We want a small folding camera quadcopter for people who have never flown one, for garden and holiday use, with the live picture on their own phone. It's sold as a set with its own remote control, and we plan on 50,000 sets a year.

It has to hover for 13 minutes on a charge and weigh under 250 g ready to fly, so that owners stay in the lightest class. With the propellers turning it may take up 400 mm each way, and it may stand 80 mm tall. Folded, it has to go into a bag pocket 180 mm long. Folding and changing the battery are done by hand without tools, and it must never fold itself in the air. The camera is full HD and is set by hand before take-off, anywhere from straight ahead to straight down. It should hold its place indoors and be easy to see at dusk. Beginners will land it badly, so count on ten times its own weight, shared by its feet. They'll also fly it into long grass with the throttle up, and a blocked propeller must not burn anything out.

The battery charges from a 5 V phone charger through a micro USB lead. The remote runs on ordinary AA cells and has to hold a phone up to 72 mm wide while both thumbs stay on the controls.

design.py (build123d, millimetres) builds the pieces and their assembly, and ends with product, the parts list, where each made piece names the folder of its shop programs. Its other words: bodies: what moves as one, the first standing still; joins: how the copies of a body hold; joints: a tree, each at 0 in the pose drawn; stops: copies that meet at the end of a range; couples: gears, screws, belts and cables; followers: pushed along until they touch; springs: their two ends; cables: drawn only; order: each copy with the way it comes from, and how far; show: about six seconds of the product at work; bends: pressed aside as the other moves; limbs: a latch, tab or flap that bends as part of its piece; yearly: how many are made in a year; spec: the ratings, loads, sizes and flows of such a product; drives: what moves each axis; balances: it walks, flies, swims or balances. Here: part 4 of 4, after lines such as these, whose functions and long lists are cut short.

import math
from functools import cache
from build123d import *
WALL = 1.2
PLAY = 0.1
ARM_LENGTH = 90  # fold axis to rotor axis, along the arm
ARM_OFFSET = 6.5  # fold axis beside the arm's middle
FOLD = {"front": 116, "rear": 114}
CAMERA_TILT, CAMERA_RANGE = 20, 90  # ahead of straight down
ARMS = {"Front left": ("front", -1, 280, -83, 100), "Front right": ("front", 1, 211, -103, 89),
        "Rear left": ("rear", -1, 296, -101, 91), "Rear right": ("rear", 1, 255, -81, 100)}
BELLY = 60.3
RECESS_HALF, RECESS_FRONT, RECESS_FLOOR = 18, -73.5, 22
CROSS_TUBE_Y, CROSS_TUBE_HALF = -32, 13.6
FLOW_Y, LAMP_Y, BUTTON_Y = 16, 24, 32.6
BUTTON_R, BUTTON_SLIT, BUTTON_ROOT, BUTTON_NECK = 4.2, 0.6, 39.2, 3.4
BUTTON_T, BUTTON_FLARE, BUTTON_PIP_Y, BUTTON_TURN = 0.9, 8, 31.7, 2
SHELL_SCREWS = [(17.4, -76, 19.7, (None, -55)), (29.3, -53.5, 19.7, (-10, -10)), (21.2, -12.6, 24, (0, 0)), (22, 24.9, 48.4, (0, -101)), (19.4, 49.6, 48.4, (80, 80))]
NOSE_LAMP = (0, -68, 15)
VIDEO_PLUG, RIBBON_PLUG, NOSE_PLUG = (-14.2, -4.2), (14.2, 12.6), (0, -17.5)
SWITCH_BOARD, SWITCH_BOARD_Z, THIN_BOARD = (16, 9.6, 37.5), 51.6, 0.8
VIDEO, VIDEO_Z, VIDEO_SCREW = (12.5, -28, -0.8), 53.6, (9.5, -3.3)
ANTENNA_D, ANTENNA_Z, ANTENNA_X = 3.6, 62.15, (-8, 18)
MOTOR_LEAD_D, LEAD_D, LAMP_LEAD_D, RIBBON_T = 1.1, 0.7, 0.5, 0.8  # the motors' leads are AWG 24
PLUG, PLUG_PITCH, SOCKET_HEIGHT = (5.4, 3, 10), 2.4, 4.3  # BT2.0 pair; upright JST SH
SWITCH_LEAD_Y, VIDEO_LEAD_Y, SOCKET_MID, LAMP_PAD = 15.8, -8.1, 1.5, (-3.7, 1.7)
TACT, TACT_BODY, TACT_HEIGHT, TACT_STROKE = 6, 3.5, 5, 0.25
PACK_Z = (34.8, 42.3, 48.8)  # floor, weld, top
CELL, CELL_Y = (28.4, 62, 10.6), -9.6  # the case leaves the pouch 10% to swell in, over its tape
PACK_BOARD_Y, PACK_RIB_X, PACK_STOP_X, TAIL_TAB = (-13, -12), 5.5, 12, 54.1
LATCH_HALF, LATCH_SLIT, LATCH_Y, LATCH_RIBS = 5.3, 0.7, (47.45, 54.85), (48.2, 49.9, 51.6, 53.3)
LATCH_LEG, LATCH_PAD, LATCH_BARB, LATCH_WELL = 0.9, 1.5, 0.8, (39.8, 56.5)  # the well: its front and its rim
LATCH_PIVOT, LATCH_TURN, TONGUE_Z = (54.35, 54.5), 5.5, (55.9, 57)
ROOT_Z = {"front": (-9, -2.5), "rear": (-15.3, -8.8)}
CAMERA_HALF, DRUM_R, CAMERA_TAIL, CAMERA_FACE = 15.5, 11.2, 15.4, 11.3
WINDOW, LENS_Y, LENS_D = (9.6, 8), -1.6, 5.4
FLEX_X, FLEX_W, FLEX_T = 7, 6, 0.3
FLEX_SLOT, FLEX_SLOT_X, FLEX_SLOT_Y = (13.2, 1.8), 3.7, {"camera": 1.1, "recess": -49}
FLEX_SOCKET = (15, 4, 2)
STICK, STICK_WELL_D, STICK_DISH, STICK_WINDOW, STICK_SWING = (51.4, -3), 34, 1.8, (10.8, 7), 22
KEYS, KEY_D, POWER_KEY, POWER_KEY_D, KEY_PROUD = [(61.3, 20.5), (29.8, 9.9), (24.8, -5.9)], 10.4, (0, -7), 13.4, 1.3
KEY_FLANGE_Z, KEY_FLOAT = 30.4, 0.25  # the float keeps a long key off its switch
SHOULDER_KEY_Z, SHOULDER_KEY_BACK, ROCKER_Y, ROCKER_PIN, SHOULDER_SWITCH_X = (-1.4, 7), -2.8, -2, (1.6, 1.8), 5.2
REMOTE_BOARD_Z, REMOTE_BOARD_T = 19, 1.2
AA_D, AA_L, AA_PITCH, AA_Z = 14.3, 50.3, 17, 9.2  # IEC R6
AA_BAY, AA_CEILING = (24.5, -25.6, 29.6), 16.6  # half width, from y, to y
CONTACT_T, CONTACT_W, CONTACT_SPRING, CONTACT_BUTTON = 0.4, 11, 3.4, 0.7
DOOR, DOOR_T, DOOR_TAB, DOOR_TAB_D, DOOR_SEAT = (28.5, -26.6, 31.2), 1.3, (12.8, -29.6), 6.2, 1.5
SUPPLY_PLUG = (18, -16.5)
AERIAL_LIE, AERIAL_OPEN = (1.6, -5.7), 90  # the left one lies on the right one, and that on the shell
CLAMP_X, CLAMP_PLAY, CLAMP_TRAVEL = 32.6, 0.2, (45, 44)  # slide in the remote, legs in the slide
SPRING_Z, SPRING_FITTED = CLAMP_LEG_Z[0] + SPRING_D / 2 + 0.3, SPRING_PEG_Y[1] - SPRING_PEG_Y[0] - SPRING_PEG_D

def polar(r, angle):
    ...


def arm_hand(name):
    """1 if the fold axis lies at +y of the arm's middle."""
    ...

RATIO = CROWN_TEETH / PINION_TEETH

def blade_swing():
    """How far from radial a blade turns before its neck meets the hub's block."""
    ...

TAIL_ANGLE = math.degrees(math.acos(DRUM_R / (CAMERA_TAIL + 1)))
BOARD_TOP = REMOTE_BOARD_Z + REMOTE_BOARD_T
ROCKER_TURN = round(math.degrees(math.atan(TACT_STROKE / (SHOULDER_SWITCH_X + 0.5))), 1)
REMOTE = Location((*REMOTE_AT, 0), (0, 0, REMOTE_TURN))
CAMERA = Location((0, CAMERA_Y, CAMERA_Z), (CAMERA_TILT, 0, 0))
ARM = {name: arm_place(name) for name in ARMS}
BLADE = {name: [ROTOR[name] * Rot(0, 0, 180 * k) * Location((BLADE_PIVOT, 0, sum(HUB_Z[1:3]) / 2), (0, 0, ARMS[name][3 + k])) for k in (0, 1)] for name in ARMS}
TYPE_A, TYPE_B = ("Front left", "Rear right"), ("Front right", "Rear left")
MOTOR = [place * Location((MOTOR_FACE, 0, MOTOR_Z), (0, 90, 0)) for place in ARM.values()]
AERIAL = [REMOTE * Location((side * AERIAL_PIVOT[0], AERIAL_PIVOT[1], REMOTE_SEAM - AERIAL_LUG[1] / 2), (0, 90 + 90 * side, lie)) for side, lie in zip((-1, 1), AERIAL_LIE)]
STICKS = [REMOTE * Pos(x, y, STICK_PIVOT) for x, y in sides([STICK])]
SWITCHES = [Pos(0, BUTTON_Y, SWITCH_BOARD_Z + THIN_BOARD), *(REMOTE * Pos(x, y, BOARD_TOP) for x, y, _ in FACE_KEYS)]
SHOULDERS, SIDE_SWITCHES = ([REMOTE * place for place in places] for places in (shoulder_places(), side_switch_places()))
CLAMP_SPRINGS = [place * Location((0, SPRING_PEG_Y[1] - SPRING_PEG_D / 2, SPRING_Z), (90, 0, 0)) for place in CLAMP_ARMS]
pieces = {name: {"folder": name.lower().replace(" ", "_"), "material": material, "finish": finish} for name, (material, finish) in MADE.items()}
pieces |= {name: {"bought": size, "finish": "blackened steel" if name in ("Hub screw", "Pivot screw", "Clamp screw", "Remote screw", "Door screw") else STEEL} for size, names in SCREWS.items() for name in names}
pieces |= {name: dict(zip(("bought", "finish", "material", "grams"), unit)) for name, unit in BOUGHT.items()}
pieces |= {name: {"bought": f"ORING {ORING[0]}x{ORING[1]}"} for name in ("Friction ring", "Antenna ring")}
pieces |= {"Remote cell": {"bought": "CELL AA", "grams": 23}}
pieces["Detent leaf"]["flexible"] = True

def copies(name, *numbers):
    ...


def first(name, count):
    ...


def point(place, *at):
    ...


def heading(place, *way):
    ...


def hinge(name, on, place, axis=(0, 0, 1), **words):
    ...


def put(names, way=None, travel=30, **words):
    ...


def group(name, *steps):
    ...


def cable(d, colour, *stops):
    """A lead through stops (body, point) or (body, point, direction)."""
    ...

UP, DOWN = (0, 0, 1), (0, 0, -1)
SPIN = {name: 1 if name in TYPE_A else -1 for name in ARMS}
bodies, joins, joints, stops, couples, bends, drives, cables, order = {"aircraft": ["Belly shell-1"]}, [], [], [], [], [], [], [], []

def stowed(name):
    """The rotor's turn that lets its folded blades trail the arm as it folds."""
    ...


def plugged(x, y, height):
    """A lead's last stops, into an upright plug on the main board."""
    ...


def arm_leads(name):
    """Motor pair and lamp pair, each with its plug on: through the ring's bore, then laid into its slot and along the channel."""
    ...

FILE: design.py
# ---------------------------------------------------------------- arms, rotors and blades
for n, (name, (end, side, _, *lying)) in enumerate(ARMS.items(), 1):
    limb, place, front = name.lower(), ARM[name], end == "front"
    shell, lid, cap, twins = f"{name} arm-1", f"{name} cover-1", f"Front pod cap-{n}" if front else f"Rear pod cap-{n - 2}", (2 * n - 1, 2 * n)
    own = lambda piece: f"{piece}-{n}"
    cover_screws = copies("Cover screw", *twins)
    blades = copies("Propeller blade A" if name in TYPE_A else "Propeller blade B", *((1, 2) if front else (3, 4)))
    bodies[f"{limb} arm"] = [shell, lid, cap, *cover_screws, *copies("Cap screw", *twins), *map(own, ("Arm strip", "Lamp board", "Motor", "Motor pad", "Pod bush", "Cap bush")), *([own("Leg"), own("Leg tip"), *copies("Leg screw", *twins)] if front else [])]
    bodies[f"{limb} rotor"] = [*map(own, ("Rotor shaft", "Crown wheel", "Propeller seat", "Propeller hub", "Hub plate", "Hub screw")), *copies("Pivot screw", *twins)]
    bodies[f"{limb} motor"] = [own("Motor shaft"), own("Pinion")]
    joins += [[a, b, "press"] for a, b in ((own("Pod bush"), shell), (own("Cap bush"), cap), (own("Pinion"), own("Motor shaft")), (own("Crown wheel"), own("Rotor shaft")), (own("Propeller seat"), own("Rotor shaft")))]
    joins += [[own("Lamp board"), shell, "glue"], [own("Motor pad"), lid, "glue"], *[[own("Leg tip"), own("Leg"), "glue"]] * front, [own("Motor plug"), "Main board-1", "solder"]]
    rear = name.replace("Front", "Rear")
    after = {f"{limb} rotor": stowed(name), **({f"{rear.lower()} rotor": stowed(rear), f"{rear.lower()} arm": FOLD["rear"]} if front else {})}
    joints += [hinge(f"{limb} arm", "aircraft", place * Pos(-ARM_LENGTH, arm_hand(name) * ARM_OFFSET, ROOT_Z[end][0]), (0, 0, arm_hand(name)), range=[0, FOLD[end]], after=after, holds_by=[own("Detent leaf"), shell]),
               hinge(f"{limb} rotor", f"{limb} arm", place, (0, 0, SPIN[name])), hinge(f"{limb} motor", f"{limb} arm", MOTOR[n - 1])]
    stops += [{"joint": f"{limb} arm", "at": at, "between": [shell, "Belly shell-1"]} for at in (0, FOLD[end])]
    bends.append([own("Detent leaf"), shell])
    couples.append({"follows": f"{limb} motor", "drive": f"{limb} rotor", "ratio": round(-SPIN[name] * RATIO, 4), "between": [own("Pinion"), own("Crown wheel")]})
    # 0.64 mN m/A through 60:9 at 88%: 2.6 A for good, and 3.5 A, where the main board limits the current. A rotor hovers with 54 g at 4,850 rpm, 7.3 mN m and 1.9 A;
    # after the drop in cell and leads it lifts about 87 g at 6,150 rpm on a full cell, and 72 g at 3.7 V.
    drives.append({"joint": f"{limb} rotor", "by": [own("Motor"), own("Motor shaft")], "rated": 0.0098, "peak": 0.0132, "speed": 6150 * 6})
    for k in (0, 1):  # the blades swing free; the load that holds them out is their own pull as they spin
        blade, ends = f"{limb} blade {k + 1}", [round(way * blade_swing() - lying[k], 1) for way in (-1, 1)]
        bodies[blade] = [blades[k]]
        joints.append(hinge(blade, f"{limb} rotor", BLADE[name][k], range=ends, after={f"{limb} blade {2 - k}": -lying[1 - k]}, holds_by="load"))
        stops += [{"joint": blade, "at": at, "between": [blades[k], own("Propeller hub")]} for at in ends]
    cables += arm_leads(name)
    outward = heading(place, 1, 0, 0)
    order += [group(f"{limb} shaft", put(own("Rotor shaft")), put(own("Crown wheel"), UP, 14)),
              group(f"{limb} drive", put([own("Motor"), own("Motor shaft")]), put(own("Pinion"), outward, 8)),
              group(f"{limb} cover", put(lid), put(own("Motor pad"), DOWN, 8)),
              group(f"{limb} cap", put(cap), put(own("Cap bush"), DOWN, 8)),
              group(f"{limb} propeller", put(own("Propeller hub")), *(put(blade, DOWN, 10) for blade in blades[::SPIN[name]]), put(own("Hub plate"), DOWN, 10), put(copies("Pivot screw", *twins), DOWN, 10)),
              group(limb, put(shell), put([own("Pod bush"), own("Lamp board")], UP, 16), put(f"@{limb} shaft", UP, 22), put(f"@{limb} drive", UP, 14), put(own("Arm strip"), UP, 8), put(f"@{limb} cover", UP, 14), put(cover_screws, UP, 12),
                    put(f"@{limb} cap", UP, 10), put(copies("Cap screw", *twins), UP, 10), *[put(own("Leg"), outward, 14), put(copies("Leg screw", *twins), UP, 46), put(own("Leg tip"), UP, 6)] * front,
                    put(own("Propeller seat"), DOWN, 10))]

# ---------------------------------------------------------------- camera, battery and button
bodies["camera"] = [*(f"Camera {part}-1" for part in ("back", "front", "bezel", "module")), *first("Camera screw", 2)]
bodies["battery"] = ["Battery tray-1", "Battery lid-1", "Battery cell-1", "Protection board-1"]
bodies["power switch"] = ["Key plunger-1"]
joints += [hinge("camera", "aircraft", CAMERA, (1, 0, 0), range=[-CAMERA_TILT, CAMERA_RANGE - CAMERA_TILT], holds_by=["Friction ring-1", "Camera back-1"]),
           # what holds the pack is the latch's barb, behind the belly's catch
           {"name": "battery", "type": "slide", "on": "aircraft", "moves": "battery", "at": [0, 0, PACK_Z[1]], "axis": [0, 1, 0], "range": [0, 78], "comes_out": True, "after": {"latch": LATCH_TURN}, "holds_by": ["latch", "Belly shell-1"]},
           {"name": "power switch", "type": "slide", "on": "aircraft", "moves": "power switch", "at": point(SWITCHES[0]), "axis": list(DOWN), "range": [0, TACT_STROKE], "holds_by": ["Key switch-1", "Key plunger-1"]}]
stops += [*({"joint": "camera", "at": at, "between": ["Camera back-1", "Gimbal bracket-1"]} for at in (-CAMERA_TILT, CAMERA_RANGE - CAMERA_TILT)),
          {"joint": "battery", "at": 0, "between": ["Battery tray-1", "Battery deck-1"]}, {"joint": "latch", "at": LATCH_TURN, "between": ["latch", "Belly shell-1"]},
          {"joint": "power switch", "at": TACT_STROKE, "between": ["Key plunger-1", "Key switch-1"]}]
limbs = [{"name": "latch", "of": "Battery lid-1", "box": [[-LATCH_HALF - LATCH_SLIT / 2, LATCH_WELL[0] + 0.3, LATCH_PIVOT[1]], [LATCH_HALF + LATCH_SLIT / 2, LATCH_Y[1] + 1, BELLY + 1]],
          "at": [0, *LATCH_PIVOT], "axis": [1, 0, 0], "range": [0, LATCH_TURN]},
         {"name": "power button", "of": "Belly shell-1", "box": [[-BUTTON_R - PLAY, BUTTON_Y - BUTTON_R - PLAY, BELLY - 4], [BUTTON_R + PLAY, BUTTON_ROOT - 1, BELLY + 1]],
          "at": [0, BUTTON_ROOT - 1, BELLY - BUTTON_T / 2], "axis": [1, 0, 0], "range": [0, BUTTON_TURN]}]
followers = [{"joint": "power switch", "between": ["Key plunger-1", "Belly shell-1"], "toward": -1}]
joins += [*([pad, "Belly shell-1", "glue"] for pad in first("Foot pad", 2)), ["Video antenna-1", "Belly shell-1", "glue"], ["Lamp board-5", "Top shell-1", "glue"], ["Contact block-1", "Main board-1", "solder"],
          ["Key switch-1", "Switch board-1", "solder"], ["Flow camera-1", "Switch board-1", "solder"], ["Camera module-1", "Camera bezel-1", "glue"],
          ["Battery cell-1", "Battery tray-1", "glue"], ["Battery lid-1", "Battery tray-1", "weld"]]
lens_way, flank = heading(CAMERA, 0, 0, 1), heading(CAMERA, 0, *polar(-30, 90 - TAIL_ANGLE))
order += [group("lens", put("Camera bezel-1"), put("Camera module-1", heading(CAMERA, 0, 0, -1), 12)),
          group("camera", put("Gimbal bracket-1"), put("Friction ring-1", (1, 0, 0), 5), put("Friction ring-2", (-1, 0, 0), 5), put("Camera back-1", path=[heading(CAMERA, 0, 0, -0.7), flank]),
                put("@lens", lens_way, 14), put("Camera front-1", lens_way, 16), put(first("Camera screw", 2), heading(CAMERA, 0, 0, -1), 24)),
          group("switch board", put("Switch board-1"), put(["Key switch-1", "Key plunger-1"], UP, 8), put("Flow camera-1", UP, 8)),
          group("deck", put("Main board-1"), put(first("Motor plug", 4), DOWN, 10), put("Battery deck-1", UP, 20), put(first("Main board screw", 4), DOWN, 12), put("Contact block-1", UP, 20)),
          group("canopy", put("Top shell-1"), put("Lamp board-5", UP, 12), put("Nose strip-1", UP, 8)),
          group("battery", put("Battery tray-1"), put(["Battery cell-1", "Protection board-1"], UP, 14), put("Battery lid-1", UP, 14)),
          put("Belly shell-1"), put(first("Foot pad", 2), UP, 6), put("Light guide-1", DOWN, 45), put("Video antenna-1", (1, 0, 0), 30),
          put(["@switch board"], DOWN, 45), put("Video module-1", DOWN, 45), put([*first("Switch board screw", 2), *first("Video screw", 2)], DOWN, 45),
          put("@camera", UP, 48), put(first("Bracket screw", 2), DOWN, 10), put("@deck", DOWN, 35), put(first("Deck screw", 4), DOWN, 35),
          *(put(f"@{name.lower()}", DOWN, 70) for name in ARMS), *(put(leaf, DOWN, 45) for leaf in first("Detent leaf", 4)), put("@canopy", DOWN, 40), put(first("Shell screw", 2 * len(SHELL_SCREWS)), UP, 50),
          *(put(f"@{name.lower()} propeller", DOWN, 12) for name in ARMS), put(first("Hub screw", 4), DOWN, 10), put("@battery", (0, 1, 0), 80)]

# ---------------------------------------------------------------- remote
face_keys = [*first("Key", 2 * len(KEYS)), "Power key-1"]
contacts = [*first("Bridge contact", 2), "Plus contact-1", "Minus contact-1"]
bodies["remote"] = ["Remote back-1", "Remote front-1", "Battery door-1", "Remote board-1", "Door screw-1", *contacts, *first("Remote screw", 4), *first("Remote board screw", 4), *first("Antenna ring", 2), *copies("Clamp pad", 3, 4), *first("Clamp spring", 2),
                    *first("Key switch", 8)[1:], *first("Side switch", 4), *first("Joystick", 2), *first("Remote cell", 3)]
joints.append({"name": "remote", "type": "slide", "on": "aircraft", "moves": "remote", "at": point(REMOTE), "axis": [0, -1, 0], "range": [0, 70], "loose": True})
pushed = [(f"key {n}", cap, f"Key switch-{n + 1}", f"Key plunger-{n + 1}", "Remote front-1", SWITCHES[n], DOWN) for n, cap in enumerate(face_keys, 1)]
for name, cap, switch_body, plunger_body, shell, place, way in pushed:
    bodies[name] = [cap, plunger_body]
    joints.append({"name": name, "type": "slide", "on": "remote", "moves": name, "at": point(place), "axis": heading(place, *way), "range": [-KEY_FLOAT, TACT_STROKE], "holds_by": [switch_body, plunger_body]})
    stops += [{"joint": name, "at": -KEY_FLOAT, "between": [cap, shell]}, {"joint": name, "at": TACT_STROKE, "between": [plunger_body, switch_body]}]
    joins.append([switch_body, "Remote board-1", "solder"])
for n, hand in enumerate(("left", "right"), 1):
    rocker, cap = f"{hand} shoulder key", f"Shoulder key-{n}"
    bodies[rocker] = [cap]
    joints.append(hinge(rocker, "remote", SHOULDERS[n - 1] * Pos(0, ROCKER_Y), range=[-ROCKER_TURN, ROCKER_TURN], holds_by=[f"Side plunger-{2 * n}", cap]))
    for k, turn in ((2 * n - 1, ROCKER_TURN), (2 * n, -ROCKER_TURN)):
        name, place, switch_body, plunger_body = f"shoulder switch {k}", SIDE_SWITCHES[k - 1], f"Side switch-{k}", f"Side plunger-{k}"
        bodies[name] = [plunger_body]
        joints.append({"name": name, "type": "slide", "on": "remote", "moves": name, "at": point(place), "axis": heading(place, 0, -1, 0), "range": [0, TACT_STROKE], "holds_by": [switch_body, plunger_body]})
        stops += [{"joint": name, "at": TACT_STROKE, "between": [plunger_body, switch_body]}, {"joint": rocker, "at": turn, "between": [cap, plunger_body]}]
        followers.append({"joint": name, "between": [plunger_body, cap], "toward": -1})
        joins.append([switch_body, "Remote board-1", "solder"])
    bodies[f"{hand} stick"], bodies[f"{hand} antenna"] = [f"Joystick lever-{n}", f"Stick-{n}"], [f"Remote antenna-{n}", f"Antenna pin-{n}"]
    opened = round(AERIAL_OPEN - AERIAL_LIE[n - 1], 1)
    joints += [{"name": f"{hand} stick", "type": "ball", "on": "remote", "moves": f"{hand} stick", "at": point(STICKS[n - 1]), "axis": list(UP), "holds_by": [f"Joystick-{n}", f"Joystick lever-{n}"],
                "range": [-STICK_SWING, STICK_SWING]},
               hinge(f"{hand} antenna", "remote", AERIAL[n - 1], range=[0, opened], holds_by=[f"Antenna ring-{n}", f"Remote antenna-{n}"], after={"left antenna": AERIAL_OPEN - AERIAL_LIE[0]} if n > 1 else {})]
    stops.append({"joint": f"{hand} antenna", "at": opened, "between": [f"Remote antenna-{n}", "Remote back-1"]})
    joins += [[f"Joystick-{n}", "Remote board-1", "solder"], [f"Stick-{n}", f"Joystick lever-{n}", "press"], [f"Antenna pin-{n}", f"Remote antenna-{n}", "press"]]
jaw = ["Phone clamp-1", *first("Clamp leg", 2), *first("Clamp screw", 2), *first("Clamp pad", 2)]
bodies["clamp slide"], bodies["phone clamp"] = ["Clamp slide-1"], jaw
for name, on, travel, shut, out in (("clamp slide", "remote", CLAMP_TRAVEL[0], ["Clamp slide-1", "Remote back-1"], ["Clamp slide-1", "Remote back-1"]),
                                    ("phone clamp", "clamp slide", CLAMP_TRAVEL[1], ["Phone clamp-1", "Clamp slide-1"], ["Clamp leg-1", "Clamp slide-1"])):
    joints.append({"name": name, "type": "slide", "on": on, "moves": name, "at": point(REMOTE, 0, 0, SPRING_Z), "axis": heading(REMOTE, 0, -1, 0), "range": [0, travel]})
    stops += [{"joint": name, "at": 0, "between": shut}, {"joint": name, "at": travel, "between": out}]
# each spring is hooked over a peg of the back and a peg of its leg, and draws both stages shut
springs = [{"copy": f"Clamp spring-{n}", "from": ["remote", point(place)], "to": ["phone clamp", point(place, 0, 0, SPRING_FITTED)]} for n, place in enumerate(CLAMP_SPRINGS, 1)]
# the clamp's pads are backed with acrylic adhesive
joins += [[f"Clamp pad-{n}", "Phone clamp-1" if n < 3 else "Remote front-1", "glue"] for n in range(1, 5)]
away, near = heading(REMOTE, 0, 1, 0), heading(REMOTE, 0, -1, 0)
drawn_out = dict.fromkeys(jaw, heading(REMOTE, 0, -16, 0))  # the jaw is held open while board and face go in behind it
joins += [*([contact, "Remote back-1", "press"] for contact in contacts), ["Battery door-1", "Remote back-1", "snap"]]
order += [group("remote board", put("Remote board-1"), *(put([switch_body, plunger_body], UP, 8) for _, _, switch_body, plunger_body, *_ in pushed),
                *(put([f"Side switch-{k}", f"Side plunger-{k}"], UP, 8) for k in range(1, 5)),
                *(put([f"Joystick-{n}", f"Joystick lever-{n}"], UP, 10) for n in (1, 2)), put(first("Stick", 2), UP, 16)),
          group("remote face", put("Remote front-1"), put(face_keys, DOWN, 16), put(copies("Clamp pad", 3, 4), near, 6)),
          group("jaw", put("Phone clamp-1"), put(first("Clamp pad", 2), away, 8)),
          group("phone clamp", put("Clamp slide-1"), put(first("Clamp leg", 2), away, 68), put("@jaw", UP, 18), put(first("Clamp screw", 2), DOWN, 14), put(first("Clamp spring", 2), away, 56)),
          group("remote", put("Remote back-1"), put(contacts, DOWN, 22), put("@phone clamp", UP, 32), put("@remote board", UP, 20, aside=drawn_out), put(first("Remote board screw", 4), UP, 30),
                put(first("Shoulder key", 2), UP, 12), put("@remote face", UP, 28, aside=drawn_out), put(first("Remote screw", 4), DOWN, 30),
                put(first("Antenna ring", 2), UP, 14), put("Remote antenna-2", away, 14), put("Remote antenna-1", away, 14), put(first("Antenna pin", 2), UP, 20), put(first("Remote cell", 3), DOWN, 20),
                put("Battery door-1", turn={"at": point(REMOTE, 0, DOOR[2], 0.3), "axis": heading(REMOTE, 1, 0, 0), "angle": 12}, path=[heading(REMOTE, 0, -2, -0.5), [0, 0, -8]]), put("Door screw-1", DOWN, 10)),
          put("@remote", (0, -1, 0), 70)]

# ---------------------------------------------------------------- cables
# Rails   VBAT 3.7 V, 7 A in a hover and 13 A at full throttle: pack and its 15 A protection board, through the contact block to the main board. Pulling the pack cuts everything.
#         VSW 3.7 V, 0.5 A: VBAT behind the latching P-MOSFET that the power button sets; video module, flow camera, lamps and regulator.
#         3V0 3.0 V, 0.05 A: regulator on the main board; processor, radio, inertial sensor, barometer.
#         Remote 4.5 V, 0.06 A: three AA cells, two leads and a plug to the remote board and its 3.0 V regulator.
# Motors  four low-side MOSFETs (20 A) with flyback diodes and 100 nF against brush noise; 1.9 A each in a hover and 3.1 A at full throttle, on AWG 24 leads and a 9 A plug.
#         Each has a 10 milliohm shunt that the processor reads through an amplifier of gain 50: it holds the current to about 3.5 A (1.75 V), and stops all four when one stays there for 0.3 s.
# Lamps   one MOSFET for all five, each on a two-way plug.
# Others  power button, charge lamps and flow camera: eight-way ribbon from the switch board. Video module: four-way lead; camera: flex to the video module.
#         Flow camera and video module each have a serial port of their own. The remote's landing key stops the motors by radio. There are no brakes and no encoders.
fixed = lambda *points: [("aircraft", p) for p in points]
switch_z, video_z, lens_back = SWITCH_BOARD_Z + THIN_BOARD + SOCKET_MID, VIDEO_Z + THIN_BOARD / 2, heading(CAMERA, 0, 0, -1)
for core, colour in zip((-1.5, -0.5, 0.5, 1.5), ("red", "white", "white", "black")):
    start, end = (y + core * RIBBON_T for y in (SWITCH_LEAD_Y, RIBBON_PLUG[1]))
    cables.append(cable(RIBBON_T - PLAY, colour, ("aircraft", (SWITCH_BOARD[0], start, switch_z), (1, 0, 0)), ("aircraft", (20.4, start, switch_z - 4.4), DOWN),
                        ("aircraft", (20.6, end, 23), DOWN), *fixed((17.4, end, 19)), *plugged(RIBBON_PLUG[0], end, SOCKET_HEIGHT)))
for core in (-1, 0, 1):
    aside = core * (FLEX_W - FLEX_T) / 2
    x, socket_z = FLEX_X + aside, VIDEO_Z - FLEX_SOCKET[2] / 2
    slack = fixed((x, -52, 14.5), (x, -48, 10.5), (x, -43, 14.5), (x, -37, 17))  # gives the 11 mm that the tilt draws through the floor
    cables.append(cable(FLEX_T, "#b9772a", *(("camera", point(CAMERA, *at), lens_back) for at in ((aside, LENS_Y + 2, 2.5), (x, FLEX_SLOT_Y["camera"], -8), (x, FLEX_SLOT_Y["camera"], -DRUM_R))),
                        ("aircraft", (x, FLEX_SLOT_Y["recess"], RECESS_FLOOR - WALL / 2), DOWN), *slack, ("aircraft", (x, -32, 22), UP), ("aircraft", (x, -32, socket_z - 4), UP), ("aircraft", (x, VIDEO[1], socket_z), (0, 1, 0))))
cables.append(cable(RIBBON_T, "black", ("aircraft", (-7.5, VIDEO[1], video_z), (0, -1, 0)), ("aircraft", (-11, CROSS_TUBE_Y, 58.6), UP), ("aircraft", (ANTENNA_X[0], CROSS_TUBE_Y, ANTENNA_Z), (1, 0, 0))))
for pole, colour in ((1, "red"), (-1, "black")):
    lamp_x, lamp_y, lamp_z = NOSE_LAMP[0] + LAMP_PAD[0], NOSE_LAMP[1] + pole * LAMP_PAD[1], NOSE_LAMP[2] + THIN_BOARD + LAMP_LEAD_D / 2
    aside, y, under = pole / 2, VIDEO_LEAD_Y + pole / 2, REMOTE_BOARD_Z - 0.6
    loop = fixed(*((x + aside, y + aside, z) for x, y, z in ((-4, -60, 17.5), (-14, -55, 13), (1, -47, 11), (-13, -39, 11), (1, -30, 11))))  # long enough to plug in with the canopy lying beside the body
    plug_x, plug_y = SUPPLY_PLUG[0] + aside, SUPPLY_PLUG[1]
    supply = [(AA_PITCH, AA_BAY[1] + CONTACT_T, under)] if pole > 0 else [(-AA_PITCH, AA_BAY[2] - CONTACT_T, under), (-12, 20, under), (9, -10, under), (12.5, -18, under), (14, -21, under + 0.2)]
    supply += [(plug_x - 1, plug_y - 6, BOARD_TOP + 3), (plug_x, plug_y - 2.5, BOARD_TOP + SOCKET_HEIGHT + 3)]
    cables += [cable(LEAD_D, colour, ("aircraft", (-VIDEO[0], y, video_z), (-1, 0, 0)), ("aircraft", (-19.8, y, 47), DOWN), ("aircraft", (-20.2, y, 23), DOWN), *fixed((-17.2, y + 2, 19)),
                     *plugged(VIDEO_PLUG[0], VIDEO_PLUG[1] + aside, SOCKET_HEIGHT)),
               cable(LAMP_LEAD_D, colour, ("aircraft", (lamp_x, lamp_y, lamp_z), (0, 1, 0.5)), *loop, *plugged(NOSE_PLUG[0] + aside, NOSE_PLUG[1], SOCKET_HEIGHT)),
               cable(1.2, colour, ("battery", (pole * 8, CELL_Y, PACK_Z[1])), ("battery", (pole * 8, PACK_BOARD_Y[1], PACK_Z[1]))),
               cable(LEAD_D, colour, *(("remote", point(REMOTE, *at)) for at in supply), ("remote", point(REMOTE, plug_x, plug_y, BOARD_TOP + SOCKET_HEIGHT), DOWN))]

spread = {f"{name.lower()} blade {k + 1}": -ARMS[name][3 + k] for name in ARMS for k in (0, 1)}
rotors = lambda turn: {f"{name.lower()} rotor": turn + (stowed(name) if turn else 0) for name in ARMS}
folded = lambda end: {f"{name.lower()} arm": FOLD[end] for name in ARMS if ARMS[name][0] == end}
show = [{"move": {"remote": 70, **spread, "camera": CAMERA_RANGE - CAMERA_TILT, "clamp slide": CLAMP_TRAVEL[0], "phone clamp": CLAMP_TRAVEL[1]}, "seconds": 1}, {"light": True, "seconds": 0.2},
        {"move": {**rotors(720), "camera": -CAMERA_TILT, "left stick.tilt": STICK_SWING, "right stick.lean": STICK_SWING}, "seconds": 2.4, "steady": True},
        {"move": {**dict.fromkeys(spread, 0), "left stick.tilt": 0, "right stick.lean": 0}, "seconds": 0.6}, {"move": folded("rear"), "seconds": 0.9}, {"move": folded("front"), "seconds": 0.9}]

product = {"name": "Folding camera quadcopter drone with remote", "yearly": 50000, "pieces": pieces, "bodies": bodies, "joins": joins, "joints": joints, "stops": stops, "couples": couples,
           "limbs": limbs, "followers": followers, "springs": springs, "bends": bends, "drives": drives, "balances": True, "cables": cables, "order": order, "show": show,
           "spec": {"grams": 215 + 165, "volts": 3.7, "watts": 28, "run_hours": 0.22}}
